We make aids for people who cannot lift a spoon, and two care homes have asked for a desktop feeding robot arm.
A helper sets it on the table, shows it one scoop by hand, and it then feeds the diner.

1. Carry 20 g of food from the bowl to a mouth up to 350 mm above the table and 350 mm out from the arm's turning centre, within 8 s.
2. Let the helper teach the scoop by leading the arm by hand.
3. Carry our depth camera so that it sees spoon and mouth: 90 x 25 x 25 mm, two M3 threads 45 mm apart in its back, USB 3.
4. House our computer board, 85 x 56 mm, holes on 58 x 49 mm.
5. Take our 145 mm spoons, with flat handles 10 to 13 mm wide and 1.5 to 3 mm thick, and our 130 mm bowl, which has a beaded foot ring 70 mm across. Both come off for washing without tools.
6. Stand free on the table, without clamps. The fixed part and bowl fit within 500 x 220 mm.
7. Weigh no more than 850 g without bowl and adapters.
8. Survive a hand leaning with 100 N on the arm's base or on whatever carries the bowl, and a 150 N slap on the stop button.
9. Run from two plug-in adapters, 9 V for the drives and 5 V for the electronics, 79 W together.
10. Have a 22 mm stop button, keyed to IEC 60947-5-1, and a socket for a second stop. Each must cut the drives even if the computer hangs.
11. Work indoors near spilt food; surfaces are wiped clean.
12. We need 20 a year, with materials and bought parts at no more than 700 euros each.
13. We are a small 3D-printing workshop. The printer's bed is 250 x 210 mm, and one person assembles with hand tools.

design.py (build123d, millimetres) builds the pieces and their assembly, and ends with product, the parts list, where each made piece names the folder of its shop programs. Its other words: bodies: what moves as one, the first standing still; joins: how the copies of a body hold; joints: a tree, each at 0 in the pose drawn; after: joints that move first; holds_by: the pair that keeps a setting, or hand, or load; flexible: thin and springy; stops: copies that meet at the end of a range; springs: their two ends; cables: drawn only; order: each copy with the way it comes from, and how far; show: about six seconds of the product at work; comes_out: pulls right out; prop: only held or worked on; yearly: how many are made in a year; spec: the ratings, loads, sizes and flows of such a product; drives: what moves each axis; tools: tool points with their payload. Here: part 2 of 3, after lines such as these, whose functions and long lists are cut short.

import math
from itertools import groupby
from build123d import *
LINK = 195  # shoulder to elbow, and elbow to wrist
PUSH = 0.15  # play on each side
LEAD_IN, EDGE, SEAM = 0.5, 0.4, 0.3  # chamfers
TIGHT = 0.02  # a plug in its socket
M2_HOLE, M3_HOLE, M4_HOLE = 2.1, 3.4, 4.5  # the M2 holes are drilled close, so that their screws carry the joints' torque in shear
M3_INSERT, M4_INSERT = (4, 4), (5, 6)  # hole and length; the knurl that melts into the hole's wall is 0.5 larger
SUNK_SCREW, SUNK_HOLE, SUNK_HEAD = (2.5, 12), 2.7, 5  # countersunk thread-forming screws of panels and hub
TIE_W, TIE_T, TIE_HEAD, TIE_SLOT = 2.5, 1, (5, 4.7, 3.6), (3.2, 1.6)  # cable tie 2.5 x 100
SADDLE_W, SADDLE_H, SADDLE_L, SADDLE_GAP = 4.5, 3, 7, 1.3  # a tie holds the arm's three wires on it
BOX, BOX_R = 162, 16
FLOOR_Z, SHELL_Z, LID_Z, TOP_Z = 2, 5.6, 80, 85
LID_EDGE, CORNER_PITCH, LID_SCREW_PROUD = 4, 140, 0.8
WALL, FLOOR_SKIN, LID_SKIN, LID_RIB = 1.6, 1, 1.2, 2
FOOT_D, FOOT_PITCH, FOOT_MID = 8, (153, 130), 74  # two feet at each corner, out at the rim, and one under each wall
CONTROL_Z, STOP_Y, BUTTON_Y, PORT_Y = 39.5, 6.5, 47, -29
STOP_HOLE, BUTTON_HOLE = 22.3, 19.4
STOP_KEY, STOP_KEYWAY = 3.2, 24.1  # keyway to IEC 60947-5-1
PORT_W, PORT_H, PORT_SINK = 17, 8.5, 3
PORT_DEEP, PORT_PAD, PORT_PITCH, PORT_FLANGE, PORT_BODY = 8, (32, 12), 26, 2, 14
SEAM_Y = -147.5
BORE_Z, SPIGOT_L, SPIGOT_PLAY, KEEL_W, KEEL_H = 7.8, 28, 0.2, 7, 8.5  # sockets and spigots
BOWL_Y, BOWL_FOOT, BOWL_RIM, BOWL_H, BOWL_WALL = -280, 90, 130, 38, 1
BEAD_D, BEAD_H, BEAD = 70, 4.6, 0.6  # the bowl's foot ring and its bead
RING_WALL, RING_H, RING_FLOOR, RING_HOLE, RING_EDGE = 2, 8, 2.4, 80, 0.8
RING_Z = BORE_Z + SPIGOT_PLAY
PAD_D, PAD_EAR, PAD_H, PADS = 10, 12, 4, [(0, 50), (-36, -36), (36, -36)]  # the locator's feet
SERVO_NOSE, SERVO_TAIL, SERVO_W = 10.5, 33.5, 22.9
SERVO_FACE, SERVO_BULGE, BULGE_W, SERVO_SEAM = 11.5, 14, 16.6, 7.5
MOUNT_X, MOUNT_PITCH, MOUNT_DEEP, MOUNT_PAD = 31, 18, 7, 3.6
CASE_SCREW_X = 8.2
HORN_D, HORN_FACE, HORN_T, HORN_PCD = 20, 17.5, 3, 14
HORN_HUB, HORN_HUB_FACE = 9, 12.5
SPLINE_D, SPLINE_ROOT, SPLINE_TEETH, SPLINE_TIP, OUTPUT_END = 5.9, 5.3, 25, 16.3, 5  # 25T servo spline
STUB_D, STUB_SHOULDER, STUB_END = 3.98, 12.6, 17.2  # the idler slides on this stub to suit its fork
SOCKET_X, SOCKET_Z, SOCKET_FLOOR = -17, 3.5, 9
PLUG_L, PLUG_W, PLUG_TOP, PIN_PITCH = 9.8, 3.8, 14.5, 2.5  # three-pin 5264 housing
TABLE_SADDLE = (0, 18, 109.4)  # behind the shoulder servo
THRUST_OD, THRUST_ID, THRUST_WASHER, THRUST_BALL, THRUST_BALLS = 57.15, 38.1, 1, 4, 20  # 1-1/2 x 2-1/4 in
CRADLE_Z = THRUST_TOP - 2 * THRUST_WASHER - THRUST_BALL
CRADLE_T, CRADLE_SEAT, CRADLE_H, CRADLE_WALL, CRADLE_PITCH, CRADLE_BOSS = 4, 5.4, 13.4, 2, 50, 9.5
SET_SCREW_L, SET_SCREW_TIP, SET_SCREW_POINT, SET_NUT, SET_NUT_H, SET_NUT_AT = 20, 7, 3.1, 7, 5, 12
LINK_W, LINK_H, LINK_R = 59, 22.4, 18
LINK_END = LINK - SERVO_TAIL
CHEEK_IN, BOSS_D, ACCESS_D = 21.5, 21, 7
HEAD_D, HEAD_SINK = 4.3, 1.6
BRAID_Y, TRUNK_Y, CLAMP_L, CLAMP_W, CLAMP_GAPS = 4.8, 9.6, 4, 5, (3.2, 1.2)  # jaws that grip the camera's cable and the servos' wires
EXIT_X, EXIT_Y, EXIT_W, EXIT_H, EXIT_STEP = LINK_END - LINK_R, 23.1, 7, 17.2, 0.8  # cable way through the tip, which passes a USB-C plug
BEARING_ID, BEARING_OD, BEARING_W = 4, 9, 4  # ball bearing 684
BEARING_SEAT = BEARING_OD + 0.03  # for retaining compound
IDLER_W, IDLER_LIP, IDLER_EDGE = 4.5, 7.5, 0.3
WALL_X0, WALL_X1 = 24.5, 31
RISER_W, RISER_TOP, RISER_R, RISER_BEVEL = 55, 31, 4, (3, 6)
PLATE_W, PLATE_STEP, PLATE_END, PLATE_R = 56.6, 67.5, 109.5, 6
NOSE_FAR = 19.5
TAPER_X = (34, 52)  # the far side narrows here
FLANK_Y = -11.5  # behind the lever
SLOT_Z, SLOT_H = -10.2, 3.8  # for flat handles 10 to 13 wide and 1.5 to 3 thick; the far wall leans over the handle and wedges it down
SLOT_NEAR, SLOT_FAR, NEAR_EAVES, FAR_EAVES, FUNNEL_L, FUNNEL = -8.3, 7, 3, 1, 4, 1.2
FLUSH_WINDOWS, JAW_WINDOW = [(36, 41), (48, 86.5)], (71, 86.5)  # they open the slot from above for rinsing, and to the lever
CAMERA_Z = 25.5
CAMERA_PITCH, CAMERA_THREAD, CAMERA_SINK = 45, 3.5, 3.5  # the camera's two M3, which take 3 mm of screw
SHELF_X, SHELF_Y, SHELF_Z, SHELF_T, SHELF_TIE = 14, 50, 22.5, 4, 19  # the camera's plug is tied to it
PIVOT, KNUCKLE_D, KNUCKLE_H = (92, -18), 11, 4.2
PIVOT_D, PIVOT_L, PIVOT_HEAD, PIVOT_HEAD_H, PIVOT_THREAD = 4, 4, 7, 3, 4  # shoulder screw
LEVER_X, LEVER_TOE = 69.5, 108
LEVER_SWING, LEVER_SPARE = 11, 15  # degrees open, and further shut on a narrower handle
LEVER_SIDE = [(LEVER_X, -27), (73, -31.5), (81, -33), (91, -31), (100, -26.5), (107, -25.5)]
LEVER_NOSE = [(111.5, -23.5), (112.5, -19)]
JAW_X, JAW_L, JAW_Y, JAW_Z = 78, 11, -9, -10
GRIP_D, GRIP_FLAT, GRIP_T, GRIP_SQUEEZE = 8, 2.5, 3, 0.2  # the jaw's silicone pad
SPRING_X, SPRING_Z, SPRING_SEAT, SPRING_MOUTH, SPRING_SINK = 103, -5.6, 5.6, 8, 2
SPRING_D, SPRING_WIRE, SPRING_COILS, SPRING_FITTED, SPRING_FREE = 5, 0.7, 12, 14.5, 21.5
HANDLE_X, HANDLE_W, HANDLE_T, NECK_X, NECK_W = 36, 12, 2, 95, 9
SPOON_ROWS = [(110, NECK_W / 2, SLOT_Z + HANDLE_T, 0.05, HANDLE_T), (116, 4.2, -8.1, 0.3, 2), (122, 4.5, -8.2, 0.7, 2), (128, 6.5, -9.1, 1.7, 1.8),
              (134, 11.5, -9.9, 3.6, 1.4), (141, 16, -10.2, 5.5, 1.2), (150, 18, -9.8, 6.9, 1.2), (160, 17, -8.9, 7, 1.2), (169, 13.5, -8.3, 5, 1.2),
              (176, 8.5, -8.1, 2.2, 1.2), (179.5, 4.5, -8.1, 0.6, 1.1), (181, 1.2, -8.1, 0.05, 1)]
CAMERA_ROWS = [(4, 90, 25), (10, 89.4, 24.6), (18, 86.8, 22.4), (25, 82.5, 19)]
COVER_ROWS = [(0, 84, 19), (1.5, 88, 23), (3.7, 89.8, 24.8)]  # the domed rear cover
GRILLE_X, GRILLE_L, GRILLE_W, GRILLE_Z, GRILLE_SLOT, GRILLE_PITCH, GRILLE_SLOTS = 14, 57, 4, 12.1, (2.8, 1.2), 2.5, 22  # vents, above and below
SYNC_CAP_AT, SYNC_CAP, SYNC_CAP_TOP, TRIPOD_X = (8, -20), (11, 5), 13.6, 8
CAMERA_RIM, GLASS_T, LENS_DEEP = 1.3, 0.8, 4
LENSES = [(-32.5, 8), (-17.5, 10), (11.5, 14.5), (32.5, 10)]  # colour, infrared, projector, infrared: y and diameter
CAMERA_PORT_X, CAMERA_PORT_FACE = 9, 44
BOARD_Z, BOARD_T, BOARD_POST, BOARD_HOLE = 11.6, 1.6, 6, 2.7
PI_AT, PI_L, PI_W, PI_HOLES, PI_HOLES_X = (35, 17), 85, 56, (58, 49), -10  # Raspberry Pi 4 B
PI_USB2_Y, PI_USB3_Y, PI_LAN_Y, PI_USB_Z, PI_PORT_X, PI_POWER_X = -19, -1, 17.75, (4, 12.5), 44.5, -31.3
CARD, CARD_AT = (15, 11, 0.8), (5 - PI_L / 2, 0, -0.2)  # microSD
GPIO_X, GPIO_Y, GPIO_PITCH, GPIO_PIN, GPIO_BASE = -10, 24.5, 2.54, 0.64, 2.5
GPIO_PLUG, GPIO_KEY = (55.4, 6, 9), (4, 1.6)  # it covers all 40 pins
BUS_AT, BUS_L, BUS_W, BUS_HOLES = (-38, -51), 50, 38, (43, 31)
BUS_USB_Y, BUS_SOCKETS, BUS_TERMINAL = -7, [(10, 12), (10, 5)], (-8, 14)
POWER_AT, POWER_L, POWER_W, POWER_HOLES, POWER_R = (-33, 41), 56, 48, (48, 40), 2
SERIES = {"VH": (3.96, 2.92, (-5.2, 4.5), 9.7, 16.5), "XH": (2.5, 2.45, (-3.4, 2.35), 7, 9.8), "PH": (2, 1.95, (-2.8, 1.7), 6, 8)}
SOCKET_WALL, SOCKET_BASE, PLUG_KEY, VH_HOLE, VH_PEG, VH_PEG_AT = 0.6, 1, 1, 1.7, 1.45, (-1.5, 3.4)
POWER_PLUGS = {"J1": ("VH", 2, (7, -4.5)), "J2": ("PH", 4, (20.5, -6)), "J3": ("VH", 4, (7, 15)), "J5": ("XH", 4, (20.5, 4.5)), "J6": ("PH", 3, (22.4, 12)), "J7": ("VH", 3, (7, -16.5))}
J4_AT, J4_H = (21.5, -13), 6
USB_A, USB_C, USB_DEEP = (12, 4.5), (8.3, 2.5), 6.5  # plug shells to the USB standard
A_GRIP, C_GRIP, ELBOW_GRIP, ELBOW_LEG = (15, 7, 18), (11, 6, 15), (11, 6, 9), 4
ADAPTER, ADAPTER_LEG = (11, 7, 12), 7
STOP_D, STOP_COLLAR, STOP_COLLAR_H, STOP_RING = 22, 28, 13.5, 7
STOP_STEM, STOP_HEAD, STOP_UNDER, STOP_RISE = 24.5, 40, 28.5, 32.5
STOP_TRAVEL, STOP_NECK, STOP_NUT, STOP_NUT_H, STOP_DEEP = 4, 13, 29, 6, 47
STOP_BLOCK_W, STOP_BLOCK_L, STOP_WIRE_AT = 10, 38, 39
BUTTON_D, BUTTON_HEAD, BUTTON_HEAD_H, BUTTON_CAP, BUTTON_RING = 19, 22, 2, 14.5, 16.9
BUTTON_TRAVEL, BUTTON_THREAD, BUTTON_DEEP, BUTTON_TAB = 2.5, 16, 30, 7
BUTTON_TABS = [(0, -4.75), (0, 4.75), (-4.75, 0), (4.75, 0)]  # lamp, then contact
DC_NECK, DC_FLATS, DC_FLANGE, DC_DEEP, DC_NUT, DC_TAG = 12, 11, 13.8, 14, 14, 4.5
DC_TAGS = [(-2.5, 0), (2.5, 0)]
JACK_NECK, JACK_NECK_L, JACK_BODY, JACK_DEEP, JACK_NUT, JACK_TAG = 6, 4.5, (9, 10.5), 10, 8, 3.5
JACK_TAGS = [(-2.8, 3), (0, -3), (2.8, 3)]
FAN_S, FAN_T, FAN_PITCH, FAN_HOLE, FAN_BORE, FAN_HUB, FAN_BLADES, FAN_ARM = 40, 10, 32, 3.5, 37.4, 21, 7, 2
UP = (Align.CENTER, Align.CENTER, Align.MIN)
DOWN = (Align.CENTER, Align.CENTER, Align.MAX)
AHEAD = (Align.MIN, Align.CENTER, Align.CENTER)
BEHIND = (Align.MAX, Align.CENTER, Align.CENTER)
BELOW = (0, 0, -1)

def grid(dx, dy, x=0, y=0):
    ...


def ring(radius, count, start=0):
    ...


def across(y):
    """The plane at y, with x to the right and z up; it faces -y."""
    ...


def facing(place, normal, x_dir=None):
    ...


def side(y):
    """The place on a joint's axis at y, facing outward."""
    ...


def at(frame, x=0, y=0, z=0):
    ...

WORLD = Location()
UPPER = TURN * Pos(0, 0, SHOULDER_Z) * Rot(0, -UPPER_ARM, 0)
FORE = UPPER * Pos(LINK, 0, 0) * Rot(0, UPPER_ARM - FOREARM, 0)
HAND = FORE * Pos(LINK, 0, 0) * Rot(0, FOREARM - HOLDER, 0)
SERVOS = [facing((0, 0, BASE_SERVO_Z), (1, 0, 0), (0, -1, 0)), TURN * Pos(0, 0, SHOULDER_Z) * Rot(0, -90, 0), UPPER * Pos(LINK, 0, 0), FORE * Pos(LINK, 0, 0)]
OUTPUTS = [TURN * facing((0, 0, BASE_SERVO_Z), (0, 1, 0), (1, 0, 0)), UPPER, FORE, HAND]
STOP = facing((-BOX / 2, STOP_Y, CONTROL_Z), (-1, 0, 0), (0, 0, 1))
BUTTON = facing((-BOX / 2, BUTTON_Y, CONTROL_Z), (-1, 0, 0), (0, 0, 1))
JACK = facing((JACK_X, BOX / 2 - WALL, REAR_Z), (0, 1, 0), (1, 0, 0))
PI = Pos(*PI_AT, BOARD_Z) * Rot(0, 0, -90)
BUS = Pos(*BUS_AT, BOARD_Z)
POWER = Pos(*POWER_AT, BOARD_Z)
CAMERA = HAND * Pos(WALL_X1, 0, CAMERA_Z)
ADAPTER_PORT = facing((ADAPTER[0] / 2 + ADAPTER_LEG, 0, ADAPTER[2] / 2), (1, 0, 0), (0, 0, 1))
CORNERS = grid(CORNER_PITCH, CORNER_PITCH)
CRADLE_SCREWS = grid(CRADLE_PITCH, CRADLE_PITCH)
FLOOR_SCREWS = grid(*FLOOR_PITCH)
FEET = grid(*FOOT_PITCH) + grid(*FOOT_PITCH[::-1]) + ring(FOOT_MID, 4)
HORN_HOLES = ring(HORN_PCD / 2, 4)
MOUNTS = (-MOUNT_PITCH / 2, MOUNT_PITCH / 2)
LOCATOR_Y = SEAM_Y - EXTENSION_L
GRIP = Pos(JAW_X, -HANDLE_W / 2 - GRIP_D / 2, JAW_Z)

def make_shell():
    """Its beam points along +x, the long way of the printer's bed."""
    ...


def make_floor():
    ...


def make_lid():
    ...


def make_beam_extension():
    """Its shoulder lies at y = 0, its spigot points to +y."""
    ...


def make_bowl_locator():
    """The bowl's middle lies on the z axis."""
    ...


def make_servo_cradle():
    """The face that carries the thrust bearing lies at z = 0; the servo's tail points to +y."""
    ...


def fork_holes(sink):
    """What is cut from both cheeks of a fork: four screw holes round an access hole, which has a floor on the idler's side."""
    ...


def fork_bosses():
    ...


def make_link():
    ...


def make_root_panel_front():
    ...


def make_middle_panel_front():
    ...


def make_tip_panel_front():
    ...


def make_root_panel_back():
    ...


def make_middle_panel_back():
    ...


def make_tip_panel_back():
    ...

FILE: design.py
def make_idler_hub():
    """Seat for ball bearing 684, open toward the servo at z = 0."""
    with BuildPart() as hub:
        Cylinder(HORN_D / 2, IDLER_W, align=UP)
        Cylinder(BEARING_SEAT / 2, BEARING_W, align=UP, mode=Mode.SUBTRACT)
        chamfer(hub.edges().group_by(Axis.Z)[0] + hub.edges().group_by(Axis.Z)[-1], IDLER_EDGE)
        Hole(IDLER_LIP / 2)
        with Locations(*HORN_HOLES):
            Hole(1)  # M2
    return hub.part


# ---- Holder

def knuckle_outline(play=0.0):
    with BuildSketch() as knuckle:
        with Locations(PIVOT):
            Circle(KNUCKLE_D / 2 + play)
            Rectangle(KNUCKLE_D + 2 * play, FLANK_Y - PIVOT[1], align=(Align.CENTER, Align.MIN))
    return knuckle.sketch


def slot_outline(x, more=0.0):
    """The spoon's slot at x, wider and higher by more; both walls lean in at 45 degrees, which keeps the roof's bridge short."""
    with BuildSketch(Plane.YZ.offset(x)) as slot:
        with Locations((0, SLOT_Z)):
            near, far, floor, roof = SLOT_NEAR - more, SLOT_FAR + more, -more / 3, SLOT_H + more
            Polygon((near, floor), (far, floor), (far, FAR_EAVES), (far - roof + FAR_EAVES, roof), (near + roof - NEAR_EAVES, roof), (near, NEAR_EAVES), align=None)
    return slot.sketch


def make_holder():
    half, edge, low = LINK_W / 2, PLATE_W / 2, -LINK_H / 2
    with BuildPart() as holder:
        Box(WALL_X1, LINK_W, LINK_H, align=AHEAD)
        fillet(holder.edges().filter_by(Axis.Z).group_by(Axis.X)[-1], 1)
        with BuildSketch(Plane.XY.offset(low)) as plan:
            with BuildLine():
                Polyline((TAPER_X[0], edge), (WALL_X1, edge), (WALL_X1, -edge), (PLATE_STEP, -edge), (PLATE_STEP, FLANK_Y), (PLATE_END, FLANK_Y), (PLATE_END, NOSE_FAR), (TAPER_X[1], NOSE_FAR))
                Spline((TAPER_X[1], NOSE_FAR), (TAPER_X[0], edge), tangents=[(-1, 0), (-1, 0)])
            make_face()
            fillet(plan.vertices().group_by(Axis.Y)[0].sort_by(Axis.X)[-1], PLATE_R)
            fillet(plan.vertices().group_by(Axis.X)[-1], 1)
        extrude(amount=-low, dir=(0, 0, 1))
        extrude(Pos(0, 0, low) * knuckle_outline(), amount=KNUCKLE_H)
        Cylinder(LINK_H / 2, LINK_W, rotation=(90, 0, 0))
        with Locations((WALL_X0, 0, 0)):
            Box(2 * WALL_X0, 2 * CHEEK_IN, LINK_H, align=BEHIND, mode=Mode.SUBTRACT)
        with BuildSketch(Plane.YZ.offset(WALL_X0)) as riser:
            Rectangle(RISER_W, RISER_TOP, align=(Align.CENTER, Align.MIN))
            fillet(riser.vertices().group_by(Axis.Y)[-1], RISER_R)
            Polygon((-edge, 0), (edge, 0), (edge, -low), (RISER_W / 2, 2 - low), (-RISER_W / 2, 2 - low), (-edge, -low), align=None)
        extrude(amount=WALL_X1 - WALL_X0)
        with BuildSketch(Plane.XZ):  # clears the forearm with the wrist bent right up
            Polygon((WALL_X0, RISER_TOP - RISER_BEVEL[1]), (WALL_X0 + RISER_BEVEL[0], RISER_TOP), (WALL_X0, RISER_TOP), align=None)
        extrude(amount=half, both=True, mode=Mode.SUBTRACT)
        with Locations((WALL_X0, 0, SHELF_Z - SHELF_T - 1)):  # arm and shelf behind the camera
            Box(WALL_X1 - WALL_X0 - LEAD_IN, SHELF_Y + C_GRIP[0] / 2, SHELF_T, align=Align.MIN)
        with Locations((SHELF_X, SHELF_Y, SHELF_Z)):
            Box(WALL_X0 + 2 - SHELF_X, C_GRIP[0], SHELF_T, align=(Align.MIN, Align.CENTER, Align.MAX))
        add(fork_bosses())
        add(fork_holes(0), mode=Mode.SUBTRACT)
        with Locations(*[facing((WALL_X0, y * CAMERA_PITCH / 2, CAMERA_Z), (-1, 0, 0)) for y in (-1, 1)]):
            CounterBoreHole(M3_HOLE / 2, 3.1, CAMERA_SINK, depth=WALL_X1 - WALL_X0)
        loft([slot_outline(HANDLE_X), slot_outline(PLATE_END - FUNNEL_L), slot_outline(PLATE_END, FUNNEL)], ruled=True, mode=Mode.SUBTRACT)
        with BuildSketch(Plane.XY.offset(SLOT_Z)):
            far = SLOT_FAR - SLOT_H + FAR_EAVES
            for (start, end), near in (*[(window, SLOT_NEAR) for window in FLUSH_WINDOWS], (JAW_WINDOW, FLANK_Y)):
                Polygon((start, near), (end, near), (end, far), (start, far), align=None)
        extrude(amount=-SLOT_Z, mode=Mode.SUBTRACT)
        with Locations((*PIVOT, low)):
            Cylinder(M3_INSERT[0] / 2, KNUCKLE_H, align=UP, mode=Mode.SUBTRACT)
        with Locations(facing((SPRING_X, FLANK_Y, SPRING_Z), (0, 1, 0))):
            Cylinder(SPRING_SEAT / 2, SPRING_SINK, align=UP, mode=Mode.SUBTRACT)
    return holder.part


def pad_outline(less=0.0):
    with BuildSketch() as outline:
        Circle(GRIP_D / 2 - less)
        with Locations((0, less - GRIP_FLAT)):
            Rectangle(GRIP_D, GRIP_D, align=(Align.CENTER, Align.MAX), mode=Mode.SUBTRACT)
    return outline.sketch


def make_jaw_pad():
    with BuildPart() as pad:
        extrude(pad_outline(), amount=GRIP_T)
    return pad.part


def lever_stop(x, degrees):
    """The y at which the lever's inner face meets the holder at x, once it has turned so far."""
    angle = math.radians(degrees)
    return PIVOT[1] + (FLANK_Y - PIVOT[1] - abs(x - PIVOT[0]) * math.sin(angle)) / math.cos(angle)


def make_release_lever():
    low, toe, heel = -LINK_H / 2, lever_stop(LEVER_TOE, LEVER_SWING), lever_stop(LEVER_X, LEVER_SPARE)
    with BuildPart() as lever:
        with BuildSketch(Plane.XY.offset(low)):
            with BuildLine():
                Spline(*LEVER_SIDE, tangents=[(0, -1), (1, 0)], tangent_scalars=[0.6, 1])
                ThreePointArc(LEVER_SIDE[-1], *LEVER_NOSE)
                Polyline(LEVER_NOSE[-1], (LEVER_TOE, toe), (PIVOT[0], toe), (PIVOT[0], heel), (LEVER_X, heel), LEVER_SIDE[0])
            make_face()
            with Locations(PIVOT):
                Circle(KNUCKLE_D / 2)
        extrude(amount=-low, dir=(0, 0, 1))
        with BuildSketch(Plane.XY.offset(JAW_Z)) as jaw:  # it reaches round the pad past its middle
            with Locations((JAW_X, heel)):
                Rectangle(JAW_L, JAW_Y - heel, align=(Align.CENTER, Align.MIN))
            fillet(jaw.vertices().group_by(Axis.Y)[-1], LEAD_IN)
        extrude(amount=-JAW_Z)
        extrude(GRIP * pad_outline(GRIP_SQUEEZE), amount=GRIP_T, mode=Mode.SUBTRACT)
        with BuildSketch(Plane.XY.offset(low)):  # room for the holder's knuckle
            for turn in (-LEVER_SWING, LEVER_SPARE):
                add(knuckle_outline(0.4).rotate(Axis((*PIVOT, 0), (0, 0, 1)), turn))
        extrude(amount=KNUCKLE_H + 0.2, mode=Mode.SUBTRACT)
        bore, sink = PIVOT_D + 0.2, -low - KNUCKLE_H - PIVOT_L + 0.2
        with Locations((*PIVOT, 0)):
            CounterBoreHole(bore / 2, PIVOT_HEAD / 2 + 0.25, sink)
            Box(bore, 6, sink + 0.2, align=DOWN, mode=Mode.SUBTRACT)  # two steps, a layer each, so that the seat prints as bridges
            Box(bore, bore, sink + 0.4, align=DOWN, mode=Mode.SUBTRACT)
        seat = FLANK_Y + SPRING_SINK - SPRING_FITTED
        with Locations(facing((SPRING_X, seat, SPRING_Z), (0, 1, 0))):  # flared, since the lever turns on the spring
            Cone(SPRING_SEAT / 2, SPRING_MOUTH / 2, toe - seat, align=UP, mode=Mode.SUBTRACT)
    return lever.part


def make_release_spring():
    return washer(SPRING_D, SPRING_D - 2 * SPRING_WIRE, SPRING_FITTED)


def make_power_board():
    with BuildPart() as board:
        with BuildSketch():
            RectangleRounded(POWER_L, POWER_W, POWER_R)
            with Locations(*grid(*POWER_HOLES)):
                Circle(BOARD_HOLE / 2, mode=Mode.SUBTRACT)
            for series, pins, place in POWER_PLUGS.values():
                if series == "VH":  # the large headers' pins, and the peg that turns them the right way round
                    with Locations(place):
                        with GridLocations(SERIES[series][0], 0, pins, 1):
                            Circle(VH_HOLE / 2, mode=Mode.SUBTRACT)
                        with Locations((VH_PEG_AT[0] - (pins - 1) * SERIES[series][0] / 2, VH_PEG_AT[1])):
                            Circle(VH_PEG / 2, mode=Mode.SUBTRACT)
        extrude(amount=BOARD_T)
    return board.part


# ---- Bought: servo

def spline_outline(y):
    with BuildSketch(across(y)) as teeth:
        Polygon(*[p for pair in zip(ring(SPLINE_D / 2, SPLINE_TEETH), ring(SPLINE_ROOT / 2, SPLINE_TEETH, 180 / SPLINE_TEETH)) for p in pair], align=None)
    return teeth.sketch


def plug_outline(plane, x=0, y=0, more=0.0):
    """The keyed outline of a three-pin servo plug."""
    with BuildSketch(plane) as plug:
        with Locations((x, y)):
            Rectangle(PLUG_L + more, PLUG_W + more)
            with Locations((0, PLUG_W / 2)):
                Rectangle(3, 1.2)
    return plug.sketch


def make_servo_case():
    with BuildPart() as case:
        with BuildSketch(Plane.XZ) as outline:
            with Locations((SERVO_NOSE, 0)):
                Rectangle(SERVO_NOSE + SERVO_TAIL, SERVO_W, align=(Align.MAX, Align.CENTER))
            chamfer(outline.vertices(), 0.5)
        extrude(amount=SERVO_FACE, both=True)
        with BuildSketch(across(SERVO_SEAM), across(-SERVO_SEAM)):  # seams between the case's three parts
            with Locations(((SERVO_NOSE - SERVO_TAIL) / 2, 0)):
                Rectangle(SERVO_NOSE + SERVO_TAIL, SERVO_W)
                Rectangle(SERVO_NOSE + SERVO_TAIL - 0.8, SERVO_W - 0.8, mode=Mode.SUBTRACT)
        extrude(amount=0.2, both=True, mode=Mode.SUBTRACT)
        with BuildSketch(Plane.XZ):  # raised sides
            Rectangle(MOUNT_X, BULGE_W, align=(Align.MAX, Align.CENTER))
            Circle(BOSS_D / 2, mode=Mode.SUBTRACT)
            with Locations(*[(-MOUNT_X, z) for z in MOUNTS]):
                Circle(MOUNT_PAD, mode=Mode.SUBTRACT)
            with Locations(*[(-CASE_SCREW_X, z) for z in MOUNTS]):
                Circle(2.4, mode=Mode.SUBTRACT)
        extrude(amount=SERVO_BULGE, both=True)
        for y in (-SERVO_FACE, SERVO_FACE):
            with Locations(side(y)):
                with Locations(*[(-MOUNT_X, z) for z in MOUNTS]):
                    Cylinder(1, MOUNT_DEEP, align=DOWN, mode=Mode.SUBTRACT)  # M2
                with Locations(*[(x, z, -1.4) for x, z in grid(2 * CASE_SCREW_X, MOUNT_PITCH)]):  # case screws
                    Cylinder(1.8, 1.4, align=UP, mode=Mode.SUBTRACT)
                    Cone(1.5, 1.1, 1, align=UP)
        with Locations(side(-SERVO_FACE)):
            Cylinder(5.5, HORN_HUB_FACE - SERVO_FACE - 0.2, align=UP)
        with Locations(side(-OUTPUT_END)):
            Cylinder(SPLINE_D / 2 + 0.05, HORN_FACE, align=UP, mode=Mode.SUBTRACT)
        with Locations(side(SERVO_FACE)):  # idler stub
            Cylinder(2.7, STUB_SHOULDER - SERVO_FACE, align=UP)
            Cylinder(STUB_D / 2, STUB_END - SERVO_FACE, align=UP)
        chamfer(case.edges().group_by(Axis.Y)[-1], 0.3)
        for z in (-SOCKET_Z, SOCKET_Z):
            extrude(plug_outline(Plane(side(SOCKET_FLOOR)), SOCKET_X, z), amount=SERVO_BULGE, mode=Mode.SUBTRACT)
        with Locations((SERVO_NOSE, SERVO_SEAM + 1.8, 0)):
            Box(0.8, 1.4, 6, mode=Mode.SUBTRACT)  # window of the status lamp
    return case.part


def make_servo_output():
    with BuildPart() as output:
        with Locations(side(-OUTPUT_END)):
            Cylinder(SPLINE_D / 2, HORN_HUB_FACE - OUTPUT_END, align=UP)
        extrude(spline_outline(-HORN_HUB_FACE), amount=SPLINE_TIP - HORN_HUB_FACE)
        with Locations(side(-SPLINE_TIP)):
            Cylinder(1.5, 6.5, align=DOWN, mode=Mode.SUBTRACT)  # M3
    return output.part


def make_servo_horn():
    with BuildPart() as horn:
        with Locations(side(-HORN_FACE)):
            Cylinder(HORN_D / 2, HORN_T, align=DOWN)
            chamfer(horn.edges().filter_by(GeomType.CIRCLE), 0.4)
            Cylinder(HORN_HUB / 2, HORN_FACE - HORN_HUB_FACE, align=DOWN)
            Hole(1.6)
            with Locations(*HORN_HOLES):
                Hole(1)  # M2
        extrude(spline_outline(-HORN_HUB_FACE), amount=SPLINE_TIP - HORN_HUB_FACE, mode=Mode.SUBTRACT)
    return horn.part


def make_idler_disc():
    with BuildPart() as disc:
        Cylinder(HORN_D / 2, IDLER_W, align=UP)
        Hole(STUB_D / 2 + 0.05)
        chamfer(disc.edges().filter_by(GeomType.CIRCLE), IDLER_EDGE)
        with Locations(*HORN_HOLES):
            Hole(1)  # M2
    return disc.part


def make_servo_plug():
    with BuildPart() as plug:
        extrude(plug_outline(Plane.XY, more=TIGHT), amount=PLUG_TOP - SOCKET_FLOOR)
        chamfer(plug.edges().group_by(Axis.Z)[0], 0.2)
    return plug.part


# ---- Bought: bearings and fasteners

def washer(outside, inside, thick):
    with BuildPart() as part:
        Cylinder(outside / 2, thick, align=UP)
        Hole(inside / 2)
    return part.part


def make_thrust_cage():
    with BuildPart() as cage:
        Cylinder(THRUST_OD / 2 - 0.2, 1.6)
        Hole(THRUST_ID / 2 + 0.2)
        with PolarLocations((THRUST_OD + THRUST_ID) / 4, THRUST_BALLS):
            Sphere(THRUST_BALL / 2)
    return cage.part


def cap_screw(d, length, head, high, key):
    with BuildPart() as screw:
        Cylinder(head / 2, high, align=UP)
        fillet(screw.edges().group_by(Axis.Z)[-1], 0.15 * d)
        Cylinder(d / 2, length, align=DOWN)
        chamfer(screw.edges().group_by(Axis.Z)[0], 0.12 * d)
        with BuildSketch(Plane.XY.offset(high)):
            RegularPolygon(key / 2, 6, major_radius=False)
        extrude(amount=-0.55 * high, mode=Mode.SUBTRACT)
    return screw.part


def pan_screw(d, length, head, high, pointed=False):
    with BuildPart() as screw:
        Cylinder(head / 2, high, align=UP)
        fillet(screw.edges().group_by(Axis.Z)[-1], 0.55 * high)
        point = 0.8 * d if pointed else 0.12 * d
        Cylinder(d / 2, length - point, align=DOWN)
        with Locations((0, 0, -length)):
            Cone(0.1 * d if pointed else d / 2 - point, d / 2, point, align=UP)
        with BuildSketch(Plane.XY.offset(high)):
            Rectangle(0.5 * head, 0.12 * head)
            Rectangle(0.12 * head, 0.5 * head)
        extrude(amount=-0.55 * high, mode=Mode.SUBTRACT)
    return screw.part


def sunk_screw(d, length, key):
    with BuildPart() as screw:
        Cone(d / 2, 1.12 * d, 0.62 * d, align=DOWN)
        Cylinder(d / 2, length, align=DOWN)
        chamfer(screw.edges().group_by(Axis.Z)[0], 0.1 * d)
        with BuildSketch():
            RegularPolygon(key / 2, 6, major_radius=False)
        extrude(amount=-0.44 * d, mode=Mode.SUBTRACT)
    return screw.part


def make_sunk_tapping_screw():
    d, length = SUNK_SCREW
    with BuildPart() as screw:
        with BuildSketch(Plane.XZ):
            Polygon((0, 0), (0, -length), (0.1, -length), (d / 2, 1.2 * d - length), (d / 2, -d / 2), (d, 0), align=None)
        revolve(axis=Axis.Z)
        with BuildSketch():
            Rectangle(d, 0.24 * d)
            Rectangle(0.24 * d, d)
        extrude(amount=-0.4 * d, mode=Mode.SUBTRACT)
    return screw.part


def make_set_screw():
    with BuildPart() as screw:
        Cylinder(2, SET_SCREW_L, align=DOWN)
        chamfer(screw.edges().group_by(Axis.Z)[0], 2 - SET_SCREW_POINT / 2)
        with BuildSketch():
            RegularPolygon(1, 6, major_radius=False)
        extrude(amount=-2.5, mode=Mode.SUBTRACT)
    return screw.part


def make_pivot_screw():
    """The shoulder's end lies at z = 0."""
    with BuildPart() as screw:
        Cylinder(1.5, PIVOT_THREAD, align=DOWN)
        Cylinder(PIVOT_D / 2, PIVOT_L, align=UP)
        with Locations((0, 0, PIVOT_L)):
            Cylinder(PIVOT_HEAD / 2, PIVOT_HEAD_H, align=UP)
        with BuildSketch(Plane.XY.offset(PIVOT_L + PIVOT_HEAD_H)):
            RegularPolygon(1, 6, major_radius=False)
        extrude(amount=-2, mode=Mode.SUBTRACT)
    return screw.part


def hex_nut(d, flats, high):
    with BuildPart() as nut:
        with BuildSketch():
            RegularPolygon(flats / 2, 6, major_radius=False)
            Circle(d / 2, mode=Mode.SUBTRACT)
        extrude(amount=high)
    return nut.part


def lock_nut(d, flats, high):
    """The nylon insert's collar is on top."""
    with BuildPart() as nut:
        add(hex_nut(d, flats, 0.8 * d))
        Cylinder(0.47 * flats, high, align=UP)
        Hole(d / 2)
    return nut.part


def insert(d, size):
    with BuildPart() as part:
        Cylinder(size[0] / 2, size[1], align=DOWN)
        Hole(d / 2)
    return part.part


def foot(d, high):
    with BuildPart() as part:
        Cone(0.42 * d, d / 2, high, align=DOWN)
    return part.part


# ---- Bought: camera, spoon and bowl

def make_camera_body():
    (back, wide, high), (front, face_w, face_h) = CAMERA_ROWS[0], CAMERA_ROWS[-1]
    with BuildPart() as body:
        for x, w, h in CAMERA_ROWS:
            with BuildSketch(Plane.YZ.offset(x)):
                SlotOverall(w, h)
        loft()
        for x, w, h in COVER_ROWS:
            with BuildSketch(Plane.YZ.offset(x)):
                SlotOverall(w, h)
        loft()
        with BuildSketch(Plane.YZ.offset(back)):  # the floor of the seam between cover and housing
            SlotOverall(wide - 2 * EDGE, high - 2 * EDGE)
        extrude(amount=COVER_ROWS[-1][0] - back)
        with Locations((GRILLE_X, 0, 0)):
            Box(GRILLE_W, GRILLE_L, 2 * GRILLE_Z)
            with Locations((0, 0, GRILLE_Z), (0, 0, -GRILLE_Z)):
                with GridLocations(0, GRILLE_PITCH, 1, GRILLE_SLOTS):
                    Box(*GRILLE_SLOT, 3, mode=Mode.SUBTRACT)
        with BuildSketch(Plane.YZ.offset(front)):
            SlotOverall(face_w - 2 * CAMERA_RIM, face_h - 2 * CAMERA_RIM)
        extrude(amount=-GLASS_T, mode=Mode.SUBTRACT)
        for y, d in LENSES:
            with Locations(facing((front, y, 0), (1, 0, 0))):
                Cylinder(d / 2, LENS_DEEP, align=DOWN, mode=Mode.SUBTRACT)
        with BuildSketch():  # cap of the sync port
            with Locations(SYNC_CAP_AT):
                SlotOverall(*SYNC_CAP, rotation=90)
        extrude(amount=SYNC_CAP_TOP)
        fillet(body.edges().group_by(Axis.Z)[-1], 0.8)
        with Locations(*[facing((0, y * CAMERA_PITCH / 2, 0), (1, 0, 0)) for y in (-1, 1)]):
            Cylinder(1.5, CAMERA_THREAD, align=UP, mode=Mode.SUBTRACT)  # M3
        with Locations((TRIPOD_X, 0, -high / 2)):
            Cylinder(3.175, 6, align=UP, mode=Mode.SUBTRACT)  # 1/4-20 tripod thread
        with BuildSketch(Plane(side(CAMERA_PORT_FACE))):  # USB-C port
            with Locations((CAMERA_PORT_X, 0)):
                SlotOverall(*USB_C)
        extrude(amount=-USB_DEEP, mode=Mode.SUBTRACT)
        with Locations((CAMERA_PORT_X, CAMERA_PORT_FACE + 2, 0)):
            Box(ADAPTER[0] + 2 * ADAPTER_LEG, 4, ADAPTER[1] + 1, mode=Mode.SUBTRACT)
    return body.part


def make_camera_window():
    front, wide, high = CAMERA_ROWS[-1]
    with BuildPart() as window:
        with BuildSketch(Plane.YZ.offset(front)):
            SlotOverall(wide - 2 * CAMERA_RIM, high - 2 * CAMERA_RIM)
            for y, d in LENSES:
                with Locations((y, 0)):
                    Circle(d / 2, mode=Mode.SUBTRACT)
        extrude(amount=-GLASS_T)
    return window.part


def make_camera_lenses():
    with BuildPart() as lenses:
        for y, d in LENSES:
            with Locations(facing((CAMERA_ROWS[-1][0] - LENS_DEEP, y, 0), (1, 0, 0))):
                Cylinder(d / 2, LENS_DEEP - 0.4, align=UP)
                for share, floor in ((0.88, 2.4), (0.62, 1.6)):
                    with Locations((0, 0, floor)):
                        Cylinder(share * d / 2, LENS_DEEP, align=UP, mode=Mode.SUBTRACT)
                with Locations((0, 0, 1.6)):
                    Cone(0.2 * d, 0.12 * d, 0.8, align=UP)
    return lenses.part

def make_spoon():
    neck = SPOON_ROWS[0][0]
    with BuildPart() as spoon:
        for x, half, rim, hollow, thick in SPOON_ROWS:
            with BuildSketch(Plane.YZ.offset(x)):
                with BuildLine():
                    for z in (rim, rim - thick):
                        ThreePointArc((-half, z), (0, z - hollow), (half, z))
                    for y in (-half, half):
                        Line((y, rim), (y, rim - thick))
                make_face()
        loft()
        with BuildSketch(Plane.XY.offset(SLOT_Z)) as handle:
            Polygon((HANDLE_X, -HANDLE_W / 2), (NECK_X, -HANDLE_W / 2), (neck, -NECK_W / 2), (neck, NECK_W / 2), (NECK_X, HANDLE_W / 2), (HANDLE_X, HANDLE_W / 2), align=None)
            fillet(handle.vertices().group_by(Axis.X)[0], 4)
        extrude(amount=HANDLE_T)
    return spoon.part


def make_bowl():
    with BuildPart() as bowl:
        with BuildSketch(Plane.XZ) as section:
            Polygon((0, 0), (BOWL_FOOT / 2, 0), (BOWL_RIM / 2, BOWL_H), (BOWL_RIM / 2 - BOWL_WALL, BOWL_H), (BOWL_FOOT / 2 - 0.6 * BOWL_WALL, BOWL_WALL), (0, BOWL_WALL), align=None)
            fillet([v for v in section.vertices() if v.X > 1 and v.Y < 2 * BOWL_WALL], 6)
        revolve(axis=Axis.Z)
        with BuildSketch(Plane.XZ):  # foot ring; its bead holds at 45 degrees and leads in at 25
            r, crest = BEAD_D / 2, -RING_FLOOR - BEAD
            Polygon((r, 0), (r, -RING_FLOOR), (r + BEAD, crest), (r + BEAD - (BEAD_H + crest) * math.tan(math.radians(25)), -BEAD_H), (r - BOWL_WALL, -BEAD_H), (r - BOWL_WALL, 0), align=None)
        revolve(axis=Axis.Z)
    return bowl.part


# ---- Bought: boards and plugs

def make_computer_board():
    with BuildPart() as board:
        with BuildSketch():
            RectangleRounded(PI_L, PI_W, 3)
            with Locations(*grid(*PI_HOLES, PI_HOLES_X)):
                Circle(BOARD_HOLE / 2, mode=Mode.SUBTRACT)
        extrude(amount=BOARD_T)
    return board.part


def make_computer_ports():
    ends, edge = (Align.MAX, Align.CENTER, Align.MIN), (Align.CENTER, Align.MIN, Align.MIN)
    with BuildPart() as ports:
        with Locations((PI_PORT_X, PI_USB2_Y, BOARD_T), (PI_PORT_X, PI_USB3_Y, BOARD_T)):
            Box(17.5, 14.5, 16, align=ends)
            with Locations(*[(0, 0, z) for z in PI_USB_Z]):
                Box(9, *USB_A, align=BEHIND, mode=Mode.SUBTRACT)
        with Locations((PI_PORT_X, PI_LAN_Y, BOARD_T)):
            Box(21.5, 16, 13.5, align=ends)
            with Locations((0, 0, 7)):
                Box(14, 12, 8, align=BEHIND, mode=Mode.SUBTRACT)
        with Locations((PI_POWER_X, -PI_W / 2 - 1, BOARD_T)):
            Box(9, 7.5, 3.2, align=edge)
        with BuildSketch(across(-PI_W / 2 - 1)):
            with Locations((PI_POWER_X, BOARD_T + 1.6)):
                SlotOverall(*USB_C)
        extrude(amount=-USB_DEEP, mode=Mode.SUBTRACT)
        with Locations((-16.5, -PI_W / 2 - 1, BOARD_T), (-3, -PI_W / 2 - 1, BOARD_T)):
            Box(7, 7.5, 3, align=edge)  # micro HDMI
        with Locations((-13, 4.5, BOARD_T)):
            Box(15, 15, 2.4, align=UP)  # the processor's lid
        with Locations((-PI_L / 2 + 7.5, 0, 0)):
            Box(12, 12.5, 1.4, align=DOWN)  # card socket
        with Locations(CARD_AT):
            Box(*CARD, align=DOWN, mode=Mode.SUBTRACT)
    return ports.part


def make_computer_chips():
    with BuildPart() as chips:
        with Locations((GPIO_X, GPIO_Y, BOARD_T)):
            Box(20 * GPIO_PITCH, 2 * GPIO_PITCH, GPIO_BASE, align=UP)
            with GridLocations(GPIO_PITCH, GPIO_PITCH, 20, 2):
                Box(GPIO_PIN, GPIO_PIN, GPIO_BASE + 6, align=UP)
        for x, y, size in ((3, 4.5, (10, 15, 1)), (17, -4, (8, 8, 1)), (16, 10, (6, 6, 1)), (11.5, -22, (7, 14, 6)), (4, -16.5, (3, 21, 5.5)), (-38.5, 0, (3, 21, 5.5))):
            with Locations((x, y, BOARD_T)):
                Box(*size, align=UP)
    return chips.part


def make_memory_card():
    with BuildPart() as card:
        Box(CARD[0], CARD[1] + TIGHT, CARD[2], align=DOWN)
    return card.part


def make_header_plug():
    with BuildPart() as plug:
        Box(*GPIO_PLUG, align=UP)
        with Locations((0, -GPIO_PLUG[1] / 2)):
            Box(*GPIO_KEY, GPIO_PLUG[2], align=(Align.CENTER, Align.MAX, Align.MIN))
        with GridLocations(GPIO_PITCH, GPIO_PITCH, 20, 2):
            Box(GPIO_PIN - TIGHT, GPIO_PIN - TIGHT, 7, align=UP, mode=Mode.SUBTRACT)
    return plug.part


def jst_outline(name, z, less=0.0):
    """The outline of a header's shroud, or, smaller by less, the keyed one of its plug."""
    series, pins, _ = POWER_PLUGS[name]
    pitch, end, (front, back), *_ = SERIES[series]
    with BuildSketch(Plane.XY.offset(z)) as outline:
        with Locations((0, (front + back) / 2)):
            Rectangle((pins - 1) * pitch + 2 * (end - less), back - front - 2 * less)
        if less:
            chamfer(outline.vertices().group_by(Axis.Y)[0], PLUG_KEY)
    return outline.sketch


def jst_socket(name):
    high = SERIES[POWER_PLUGS[name][0]][3]
    with BuildPart() as socket:
        extrude(jst_outline(name, 0), amount=high)
        extrude(jst_outline(name, SOCKET_BASE, SOCKET_WALL), amount=high, mode=Mode.SUBTRACT)
    return socket.part


def jst_plug(name):
    with BuildPart() as plug:
        extrude(jst_outline(name, SOCKET_BASE, SOCKET_WALL - TIGHT / 2), amount=SERIES[POWER_PLUGS[name][0]][4] - SOCKET_BASE)
        chamfer(plug.edges().group_by(Axis.Z)[0], 0.2)
    return plug.part


def make_bus_socket():
    with BuildPart() as socket:
        Box(PLUG_L + 2 * SOCKET_WALL, PLUG_W + 2.2, J4_H, align=UP)
        extrude(plug_outline(Plane.XY.offset(SOCKET_BASE)), amount=J4_H, mode=Mode.SUBTRACT)
    return socket.part


def cable_tie(wide, high):
    """Drawn closed round so much, about the x axis, with its tail cut off."""
    with BuildPart() as tie:
        with BuildSketch(Plane.YZ):
            RectangleRounded(wide + 2 * TIE_T, high + 2 * TIE_T, TIE_T)
            Rectangle(wide, high, mode=Mode.SUBTRACT)
        extrude(amount=TIE_W / 2, both=True)
        with Locations(facing((0, wide / 2, 0), (0, 1, 0), (1, 0, 0))):
            Box(*TIE_HEAD, align=UP)
    return tie.part


def make_bus_board():
    with BuildPart() as board:
        with BuildSketch():
            RectangleRounded(BUS_L, BUS_W, 3)
            with Locations(*grid(*BUS_HOLES)):
                Circle(BOARD_HOLE / 2, mode=Mode.SUBTRACT)
        extrude(amount=BOARD_T)
    return board.part


def make_bus_board_parts():
    with BuildPart() as parts:
        with Locations(*[(x, y, BOARD_T) for x, y in BUS_SOCKETS]):
            Box(PLUG_L + 2, PLUG_W + 2.6, 6, align=UP)
        for x, y in BUS_SOCKETS:
            extrude(plug_outline(Plane.XY.offset(BOARD_T + SOCKET_BASE), x, y), amount=5, mode=Mode.SUBTRACT)
        with Locations((*BUS_TERMINAL, BOARD_T)):
            Box(10.2, 7.6, 10, align=UP)
            with Locations(*[(x, 0, 10) for x in (-2.5, 2.5)]):
                Cylinder(1.7, 2, align=DOWN, mode=Mode.SUBTRACT)
            with Locations(*[(x, 2.5, 4) for x in (-2.5, 2.5)]):
                Box(3, 3, 3, mode=Mode.SUBTRACT)
        with Locations((BUS_L / 2, BUS_USB_Y, BOARD_T + 1.6)):
            Box(7.5, 9, 3.2, align=BEHIND)
        with BuildSketch(Plane.YZ.offset(BUS_L / 2)):
            with Locations((BUS_USB_Y, BOARD_T + 1.6)):
                SlotOverall(*USB_C)
        extrude(amount=-USB_DEEP, mode=Mode.SUBTRACT)
        with Locations((6, -7, BOARD_T), (-8, -7, BOARD_T)):
            Box(10, 4, 1.6, align=UP)  # USB-to-serial chip and line buffer
        with Locations((-14, 2, BOARD_T)):
            Cylinder(3.2, 8, align=UP)
    return parts.part


def usb_plug(shell, deep, grip, leg=0):
    """The shell points to -z; leg: the grip turns a right angle and runs so far along +x."""
    with BuildPart() as plug:
        with BuildSketch():
            (SlotOverall if shell == USB_C else Rectangle)(shell[0] + TIGHT, shell[1] + TIGHT)
        extrude(amount=-deep)
        with BuildSketch():
            with Locations((leg / 2, 0)):
                RectangleRounded(grip[0] + leg, grip[1], 2)
        extrude(amount=grip[2])
        chamfer(plug.edges().group_by(Axis.Z)[-1], 1)
    return plug.part


def make_camera_adapter():
    with BuildPart() as adapter:
        add(usb_plug(USB_C, USB_DEEP, ADAPTER, ADAPTER_LEG))
        with BuildSketch(Plane(ADAPTER_PORT)):
            SlotOverall(*USB_C)
        extrude(amount=-USB_DEEP, mode=Mode.SUBTRACT)
    return adapter.part


def make_usb_socket():
    with BuildPart() as socket:
        with BuildSketch():
            SlotOverall(PORT_PITCH + 7, 7)
            with GridLocations(PORT_PITCH, 0, 2, 1):
                Circle(BOARD_HOLE / 2, mode=Mode.SUBTRACT)
        extrude(amount=PORT_FLANGE)
        with BuildSketch(Plane.XY.offset(PORT_BODY)):
            RectangleRounded(PORT_W - 2 * PUSH, PORT_H - 2 * PUSH, 1)
        extrude(amount=PORT_SINK - PORT_DEEP - PORT_BODY)
        with BuildSketch(Plane.XY.offset(PORT_SINK - PORT_DEEP)):
            SlotOverall(*USB_C)
        extrude(amount=USB_DEEP, mode=Mode.SUBTRACT)
    return socket.part


# ---- Bought: buttons, sockets and fan; each seats on its panel at z = 0, the fan at z = FAN_T

def make_stop_body():
    with BuildPart() as body:
        Cylinder(STOP_COLLAR / 2, STOP_COLLAR_H, align=UP)
        fillet(body.edges().group_by(Axis.Z)[-1], 0.8)
        with Locations((0, 0, STOP_RING)):
            Torus(STOP_COLLAR / 2, 0.3, mode=Mode.SUBTRACT)
        Cylinder(STOP_D / 2, STOP_NECK, align=DOWN)
        Box(STOP_KEYWAY - STOP_HOLE / 2 - 2 * PUSH, STOP_KEY - 2 * PUSH, WALL - EDGE, align=(Align.MIN, Align.CENTER, Align.MAX))  # key
        with Locations((0, 0, STOP_COLLAR_H)):
            Cylinder(STOP_STEM / 2 + 0.1, STOP_TRAVEL + 4, align=DOWN, mode=Mode.SUBTRACT)
    return body.part


def make_stop_head():
    with BuildPart() as head:
        with BuildSketch(Plane.XZ):
            with BuildLine():
                rim, stem = STOP_HEAD / 2, STOP_STEM / 2
                Polyline((0, STOP_RISE), (0, STOP_COLLAR_H - 4), (stem, STOP_COLLAR_H - 4), (stem, STOP_UNDER), (rim - 1, STOP_UNDER))
                ThreePointArc((rim - 1, STOP_UNDER), (rim, STOP_UNDER + 1.1), (rim - 1, STOP_UNDER + 2.3))
                TangentArc((0, STOP_RISE), (rim - 1, STOP_UNDER + 2.3), tangent=(1, 0))
            make_face()
        revolve(axis=Axis.Z)
        with Locations((0, 0, STOP_RISE - 1)):
            Cylinder(stem - 3, 1, align=UP, mode=Mode.SUBTRACT)  # dished face
    return head.part


def make_stop_nut():
    with BuildPart() as nut:
        with BuildSketch(Plane.XY.offset(-WALL)):
            Circle(STOP_NUT / 2)
            with PolarLocations(STOP_NUT / 2, 12):
                Circle(1.4, mode=Mode.SUBTRACT)
            Circle(STOP_D / 2, mode=Mode.SUBTRACT)
        extrude(amount=-STOP_NUT_H)
    return nut.part


def make_stop_contacts():
    with BuildPart() as contacts:
        with BuildSketch(Plane.XY.offset(-STOP_NECK)):
            RectangleRounded(STOP_COLLAR, STOP_COLLAR, 2)
        extrude(amount=-6)
        with Locations((0, 0, -STOP_DEEP)):
            with GridLocations(STOP_BLOCK_W, 0, 2, 1):
                Box(STOP_BLOCK_W - 0.3, STOP_BLOCK_L, STOP_DEEP - STOP_NECK - 6, align=UP)
            with GridLocations(STOP_BLOCK_W, STOP_BLOCK_L - 10, 2, 2):
                Cylinder(3.2, 2, align=UP, mode=Mode.SUBTRACT)  # terminal screws
        with Locations(*[(x, y, -STOP_WIRE_AT) for x, y in grid(STOP_BLOCK_W, STOP_BLOCK_L)]):
            Box(4.5, 8, 4.5, mode=Mode.SUBTRACT)
    return contacts.part


def make_button_body():
    with BuildPart() as body:
        Cylinder(BUTTON_HEAD / 2, BUTTON_HEAD_H, align=UP)
        chamfer(body.edges().group_by(Axis.Z)[-1], 1.3)
        Cylinder(BUTTON_D / 2, BUTTON_THREAD, align=DOWN)
        Cylinder(BUTTON_D / 2 - 1, BUTTON_DEEP, align=DOWN)
        with Locations(*[(x, y, -BUTTON_DEEP) for x, y in BUTTON_TABS]):
            Box(0.5, 2.8, BUTTON_TAB, align=DOWN)
        with Locations((0, 0, BUTTON_HEAD_H)):
            Cylinder(BUTTON_RING / 2, 0.3, align=DOWN, mode=Mode.SUBTRACT)
            Cylinder(BUTTON_CAP / 2 + 0.1, 2.5 + BUTTON_TRAVEL, align=DOWN, mode=Mode.SUBTRACT)
    return body.part


def make_button_cap():
    with BuildPart() as cap:
        with Locations((0, 0, BUTTON_HEAD_H)):
            Cylinder(BUTTON_CAP / 2, 2.5, align=DOWN)
        fillet(cap.edges().group_by(Axis.Z)[-1], 0.3)
    return cap.part


def make_dc_socket():
    with BuildPart() as socket:
        Cylinder(DC_NECK / 2, DC_DEEP, align=DOWN)
        Box(DC_NECK, DC_FLATS, DC_DEEP, align=DOWN, mode=Mode.INTERSECT)
        Cylinder(DC_FLANGE / 2, 2, align=UP)
        chamfer(socket.edges().group_by(Axis.Z)[-1], 0.5)
        with Locations((0, 0, -8)):  # for a 5.5 x 2.1 barrel plug
            Cylinder(3.15, 10, align=UP, mode=Mode.SUBTRACT)
            Cylinder(1, 9, align=UP)
        with Locations(*[(x, y, -DC_DEEP) for x, y in DC_TAGS]):
            Box(0.4, 2.2, DC_TAG, align=DOWN)
    return socket.part


def make_jack_socket():
    with BuildPart() as socket:
        Box(*JACK_BODY, JACK_DEEP, align=DOWN)
        chamfer(socket.edges().filter_by(Axis.Z), 0.5)
        Cylinder(JACK_NECK / 2, JACK_NECK_L, align=UP)
        with Locations((0, 0, JACK_NECK_L)):
            Cylinder(1.8, 13.5, align=DOWN, mode=Mode.SUBTRACT)  # for a 3.5 mm jack plug
        with Locations(*[(x, y, -JACK_DEEP) for x, y in JACK_TAGS]):
            Box(1.2, 0.3, JACK_TAG, align=DOWN)
    return socket.part


def make_fan_frame():
    with BuildPart() as frame:
        with BuildSketch():
            RectangleRounded(FAN_S, FAN_S, 3.4)
            Circle(FAN_BORE / 2, mode=Mode.SUBTRACT)
            with GridLocations(FAN_PITCH, FAN_PITCH, 2, 2):
                Circle(FAN_HOLE / 2, mode=Mode.SUBTRACT)
        extrude(amount=FAN_T)
        with BuildSketch():
            Circle(FAN_HUB / 2)
            with PolarLocations((FAN_BORE + FAN_HUB) / 4, 3, -90):
                Rectangle((FAN_BORE - FAN_HUB) / 2 + 1, 3.8)
        extrude(amount=FAN_ARM)
        Cylinder(1.5, FAN_T - 2, align=UP)  # shaft
    return frame.part


def make_fan_rotor():
    low, high = FAN_ARM + 0.4, FAN_T - 0.5
    with BuildPart() as rotor:
        with PolarLocations((FAN_BORE + FAN_HUB) / 4 - 1, FAN_BLADES):
            with Locations((0, 0, (low + high) / 2)):
                Box((FAN_BORE - FAN_HUB) / 2 + 2, 9, 0.7, rotation=(40, 0, 0))
        with Locations((0, 0, low)):
            Cylinder(FAN_BORE / 2 - 0.6, high - low, align=UP, mode=Mode.INTERSECT)
            Cylinder(FAN_HUB / 2, high - low, align=UP)
        Cylinder(1.53, FAN_T - 2, align=UP, mode=Mode.SUBTRACT)
    return rotor.part


# ---- Where the small parts sit

HORN_SEATS = [OUTPUTS[0] * side(HEAD_SINK - LINK_W / 2), *[link * side(y * (LINK_W / 2 - sink)) for link, sink in ((UPPER, HEAD_SINK), (FORE, HEAD_SINK), (HAND, 0)) for y in (-1, 1)]]
PLUGGED = (-SOCKET_Z, SOCKET_Z, -SOCKET_Z, -SOCKET_Z)  # which of its two sockets each servo uses
HEADERS = {name: POWER * Pos(*place, BOARD_T) for name, (_, _, place) in POWER_PLUGS.items()}
J4 = POWER * Pos(*J4_AT, BOARD_T)
SERVO_PLUGS = [*[servo * side(SOCKET_FLOOR) * Pos(SOCKET_X, -z, 0) for servo, z in zip(SERVOS, PLUGGED)],
               *[BUS * Pos(*place, BOARD_T + SOCKET_BASE) for place in BUS_SOCKETS], J4 * Pos(0, 0, SOCKET_BASE)]
A_PLUGS = [PI * facing((PI_PORT_X, y, BOARD_T + z), (1, 0, 0), (0, 1, 0)) for y, z in ((PI_USB3_Y, PI_USB_Z[1]), (PI_USB2_Y, PI_USB_Z[0]))]
BUS_PLUG = BUS * facing((BUS_L / 2, BUS_USB_Y, BOARD_T + 1.6), (1, 0, 0), (0, 1, 0))
SUPPLY_PLUG = PI * facing((PI_POWER_X, -PI_W / 2 - 1, BOARD_T + 1.6), (0, -1, 0), (-1, 0, 0))
CAMERA_PLUG = CAMERA * facing((CAMERA_PORT_X, CAMERA_PORT_FACE, 0), (0, 1, 0), (-1, 0, 0))
HEADER_PLUG = PI * Pos(GPIO_X, GPIO_Y, BOARD_T + GPIO_BASE)
SPRING_FOOT = (SPRING_X, FLANK_Y + SPRING_SINK, SPRING_Z)


# ---- Cables

FREE = None  # between two legs of a cable: it hangs free across a joint


def laid(legs):
    """A cable's way round corners, in the widest bends that fit; each leg is a body, a frame and corners in that frame."""
    bodies, points = zip(*[(body, Vector(at(frame, *p))) for body, frame, *corners in legs for p in corners])
    runs = [b - a for a, b in zip(points, points[1:])]
    room = [run.length * (0.98 if k in (0, len(runs) - 1) else 0.5) for k, run in enumerate(runs)]
    stops = [(bodies[0], points[0], runs[0])]
    for k in range(1, len(runs)):
        tangent, before, after = min(room[k - 1], room[k]), runs[k - 1].normalized(), runs[k].normalized()
        turn = math.radians(before.get_angle(after))
        crown = [((after - before).normalized() * math.tan(turn / 4), before + after)] if turn > 1 else []
        stops += [(bodies[k], points[k] + off * tangent, run) for off, run in ((-before, before), *crown, (after, after))]
    stops.append((bodies[-1], points[-1], runs[-1]))
    stops = [stops[0], *[b for a, b in zip(stops[:-2], stops[1:-1]) if min((b[1] - a[1]).length, (b[1] - points[-1]).length) > 1], stops[-1]]
    return [[body, list(p), list(run.normalized())] for body, p, run in stops]


def cable(d, finish, *legs):
    return {"d": d, "finish": finish, "through": [stop for held, stretch in groupby(legs, bool) if held for stop in laid(stretch)]}


def wires(d, finishes, *legs):
    """Wires side by side; each corner is followed by the step from one wire to the next."""
    shifted = lambda k: [leg and (*leg[:2], *[tuple(Vector(p) + Vector(step) * k) for p, step in leg[2:]]) for leg in legs]
    return [cable(d, finish, *shifted(k - (len(finishes) - 1) / 2)) for k, finish in enumerate(finishes)]


def pin(name, number=None, rise=0):
    """Where a wire, or the middle of all, leaves one of the power board's plugs."""
    series, pins, _ = POWER_PLUGS[name]
    pitch, *_, top = SERIES[series]
    return tuple(at(HEADERS[name], 0 if number is None else (number - (pins + 1) / 2) * pitch, 0, top + rise))


def gpio(number, rise=0):
    """Where a wire leaves the plug on the computer's header."""
    return tuple(at(HEADER_PLUG, ((number + 1) // 2 - 10.5) * GPIO_PITCH, (0.5 - number % 2) * GPIO_PITCH, GPIO_PLUG[2] + rise))


def lead_end(rise):
    """The two corners at a servo plug, from the plug outward."""
    return [((0, 0, PLUG_TOP - SOCKET_FLOOR + z), PINS) for z in (0, rise)]


RED, BLACK, YELLOW, GREEN = "red rubber", "black rubber", "yellow rubber", "green rubber"
SERVO_WIRE, POWER_WIRE, SIGNAL_WIRE, USB_CORD, BRAID, LEAD = 1.4, 2, 1.2, 4, 3.5, [BLACK] * 3  # 20, 18 and 26 AWG
PINS, VH_PINS, BY_X, BY_Y, DOWN_Z = (PIN_PITCH, 0, 0), (SERIES["VH"][0], 0, 0), (1.5, 0, 0), (0, 1.5, 0), (0, 0, -1.5)
LANE = 20  # leads cross a servo's idler side here, inside the fork
BRAID_IN_LINK = [(38, BRAID_Y, 0), (104, BRAID_Y, 0), (134, 22.2, 2.6), (167, EXIT_Y, 2.6)]
TRUNK_IN_LINK = [((38, TRUNK_Y, 0), BY_Y), ((100, TRUNK_Y, 0), BY_Y), ((116, 19, -4.5), (0, 1.1, -1.1)), ((138, 21.5, -2.5), DOWN_Z)]
LINK_EXIT = ((LINK_END + 1, 21.5, -2.5), DOWN_Z)
TO_TIP_SERVO = [((LINK + SOCKET_X, LANE, -SOCKET_Z), (PIN_PITCH, 0, -1.5)), ((LINK + SOCKET_X, PLUG_TOP, -SOCKET_Z), PINS)]
ON_SADDLE = [((x * SADDLE_L, 0, SERVO_WIRE / 2), BY_Y) for x in (1, -1)]
SHOULDER_SPLICE = ((-22, TABLE_SADDLE[1], TABLE_SADDLE[2] + SERVO_WIRE / 2), BY_Y)
ROUND_IDLER = [((16 * x, LANE, 16 * z), (-1.5 * x, 0, -1.5 * z)) for x, z in ring(1, 8)]
ELBOW_CORD = (ELBOW_GRIP[0] / 2 + ELBOW_LEG, 0, ELBOW_GRIP[2] / 2)
STOP_ENDS = [(-STOP_BLOCK_W / 2, 1, 30), (-STOP_BLOCK_W / 2, -1, 31), (STOP_BLOCK_W / 2, 1, 24), (STOP_BLOCK_W / 2, -1, 25)]  # block, its end, and how far out the wire comes down


def stop_wire(number):
    """The signal pair is 20 AWG, to suit the VH plug's crimps and the contact block's clamps."""
    z, end, out = STOP_ENDS[number - 1]
    high, x = 46 + 3 * number, STOP_WIRE_AT - BOX / 2 - (4 if end < 0 else 0)
    over = [(x, STOP_Y + 38, high)] if end < 0 else []
    return cable(*((POWER_WIRE, RED) if number < 3 else (SERVO_WIRE, YELLOW)), ("base", WORLD, pin("J3", number), (*pin("J3", number)[:2], high), *over, (x, STOP_Y + end * out, high)),
                 ("base", STOP, (z, end * out, -STOP_WIRE_AT), (z, end * (STOP_BLOCK_L / 2 - 4), -STOP_WIRE_AT)))


def header_wire(number):
    """From J5 to the computer's pins 1 (3.3 V), 9 (ground), 11 and 13 (inputs 17 and 27)."""
    start, end, high = pin("J5", number), gpio((1, 9, 11, 13)[number - 1]), 38 - 1.5 * number
    return cable(SIGNAL_WIRE, ("orange rubber", BLACK, YELLOW, GREEN)[number - 1], ("base", WORLD, start, (*start[:2], high), (*end[:2], high), end))


def button_wire(number):
    tab = at(BUTTON, *BUTTON_TABS[number - 1], -BUTTON_DEEP - BUTTON_TAB)
    start = pin("J2", number)
    return cable(SIGNAL_WIRE, BLACK if number == 1 else RED, ("base", WORLD, start, (*start[:2], tab[2]), (start[0] - 10, *tab[1:]), tuple(tab)))


def jack_wire(number):
    x, _, z = tag = tuple(at(JACK, *JACK_TAGS[number - 1], -JACK_DEEP - JACK_TAG))
    return cable(SIGNAL_WIRE, (YELLOW, BLACK, GREEN)[number - 1], ("base", WORLD, pin("J6", number), pin("J6", number, 20), (x, 40, 48), (x, 40, z), tag))


if __name__ == "__main__":
    link, case, output, horn, plug = make_link(), make_servo_case(), make_servo_output(), make_servo_horn(), make_servo_plug()
    front, back = Pos(0, 0, -LINK_H / 2), Pos(0, 0, LINK_H / 2)
    panels = [make_root_panel_front(), make_middle_panel_front(), make_tip_panel_front(), make_root_panel_back(), make_middle_panel_back(), make_tip_panel_back()]
    idler_hub, inner_ring, outer_ring = make_idler_hub(), washer(5.6, BEARING_ID, BEARING_W), washer(BEARING_OD, 5.7, BEARING_W)
    thrust_washer, m3_insert, m4_insert = washer(THRUST_OD, THRUST_ID, THRUST_WASHER), insert(3, M3_INSERT), insert(4, M4_INSERT)
    fork_screw, lug_screw, tail_screw, short_screw = cap_screw(2, 14, 3.8, 2, 1.5), pan_screw(2, 12, 4, 1.6), pan_screw(2, 8, 4, 1.6), pan_screw(3, 6, 5.6, 2.4)
    wrist_screw, m3_screw, fan_screw, m3_nut = cap_screw(2, 16, 3.8, 2, 1.5), pan_screw(3, 8, 5.6, 2.4), pan_screw(3, 16, 5.6, 2.4), lock_nut(3, 5.5, 4)
    board_screw, beam_screw = pan_screw(2.5, 8, 4.8, 2.07, True), pan_screw(2.9, 9.5, 5.5, 2.4, True)
    lid_screw, floor_screw, box_foot, locator_foot = sunk_screw(4, 12, 2.5), sunk_screw(3, 8, 2), foot(FOOT_D, FLOOR_Z), foot(PAD_D, RING_Z)
    a_plug, c_plug = usb_plug(USB_A, 9, A_GRIP), usb_plug(USB_C, USB_DEEP, C_GRIP)
    sunk_tapping_screw, tie = make_sunk_tapping_screw(), cable_tie(SADDLE_W, SADDLE_H + SADDLE_GAP)
    assembly = Compound(children=[
        WORLD * make_floor(),  # Floor-1
        Rot(0, 0, -90) * make_shell(),  # Shell-1
        WORLD * make_lid(),  # Lid-1
        Pos(0, SEAM_Y, 0) * make_beam_extension(),  # Beam extension-1
        Pos(0, BOWL_Y, 0) * make_bowl_locator(),  # Bowl locator-1
        Pos(0, BOWL_Y, RING_Z + RING_FLOOR) * make_bowl(),  # Bowl-1
        *[Pos(x, y, FLOOR_Z) * box_foot for x, y in FEET],  # Foot
        *[Pos(x, BOWL_Y + y, RING_Z) * locator_foot for x, y in PADS],  # Locator foot
        *[facing((0, y + SPIGOT_L / 2, SHELL_Z), BELOW) * beam_screw for y in (SEAM_Y, LOCATOR_Y)],  # Beam screw
        *[Pos(x, y, LID_Z) * m4_insert for x, y in CORNERS],  # Lid insert
        *[Pos(x, y, TOP_Z + LID_SCREW_PROUD) * lid_screw for x, y in CORNERS],  # Lid screw
        *[facing((x, y, SHELL_Z), BELOW) * m3_insert for x, y in FLOOR_SCREWS],  # Insert
        *[facing((x, y, FLOOR_Z), BELOW) * floor_screw for x, y in FLOOR_SCREWS],  # Floor screw
        *[facing((x, y, CRADLE_Z), BELOW) * m3_insert for x, y in CRADLE_SCREWS],  # Insert
        *[facing((x, y, CRADLE_Z - CRADLE_T), BELOW) * m3_screw for x, y in CRADLE_SCREWS],  # Cradle screw
        Pos(0, 0, CRADLE_Z) * make_servo_cradle(),  # Servo cradle-1
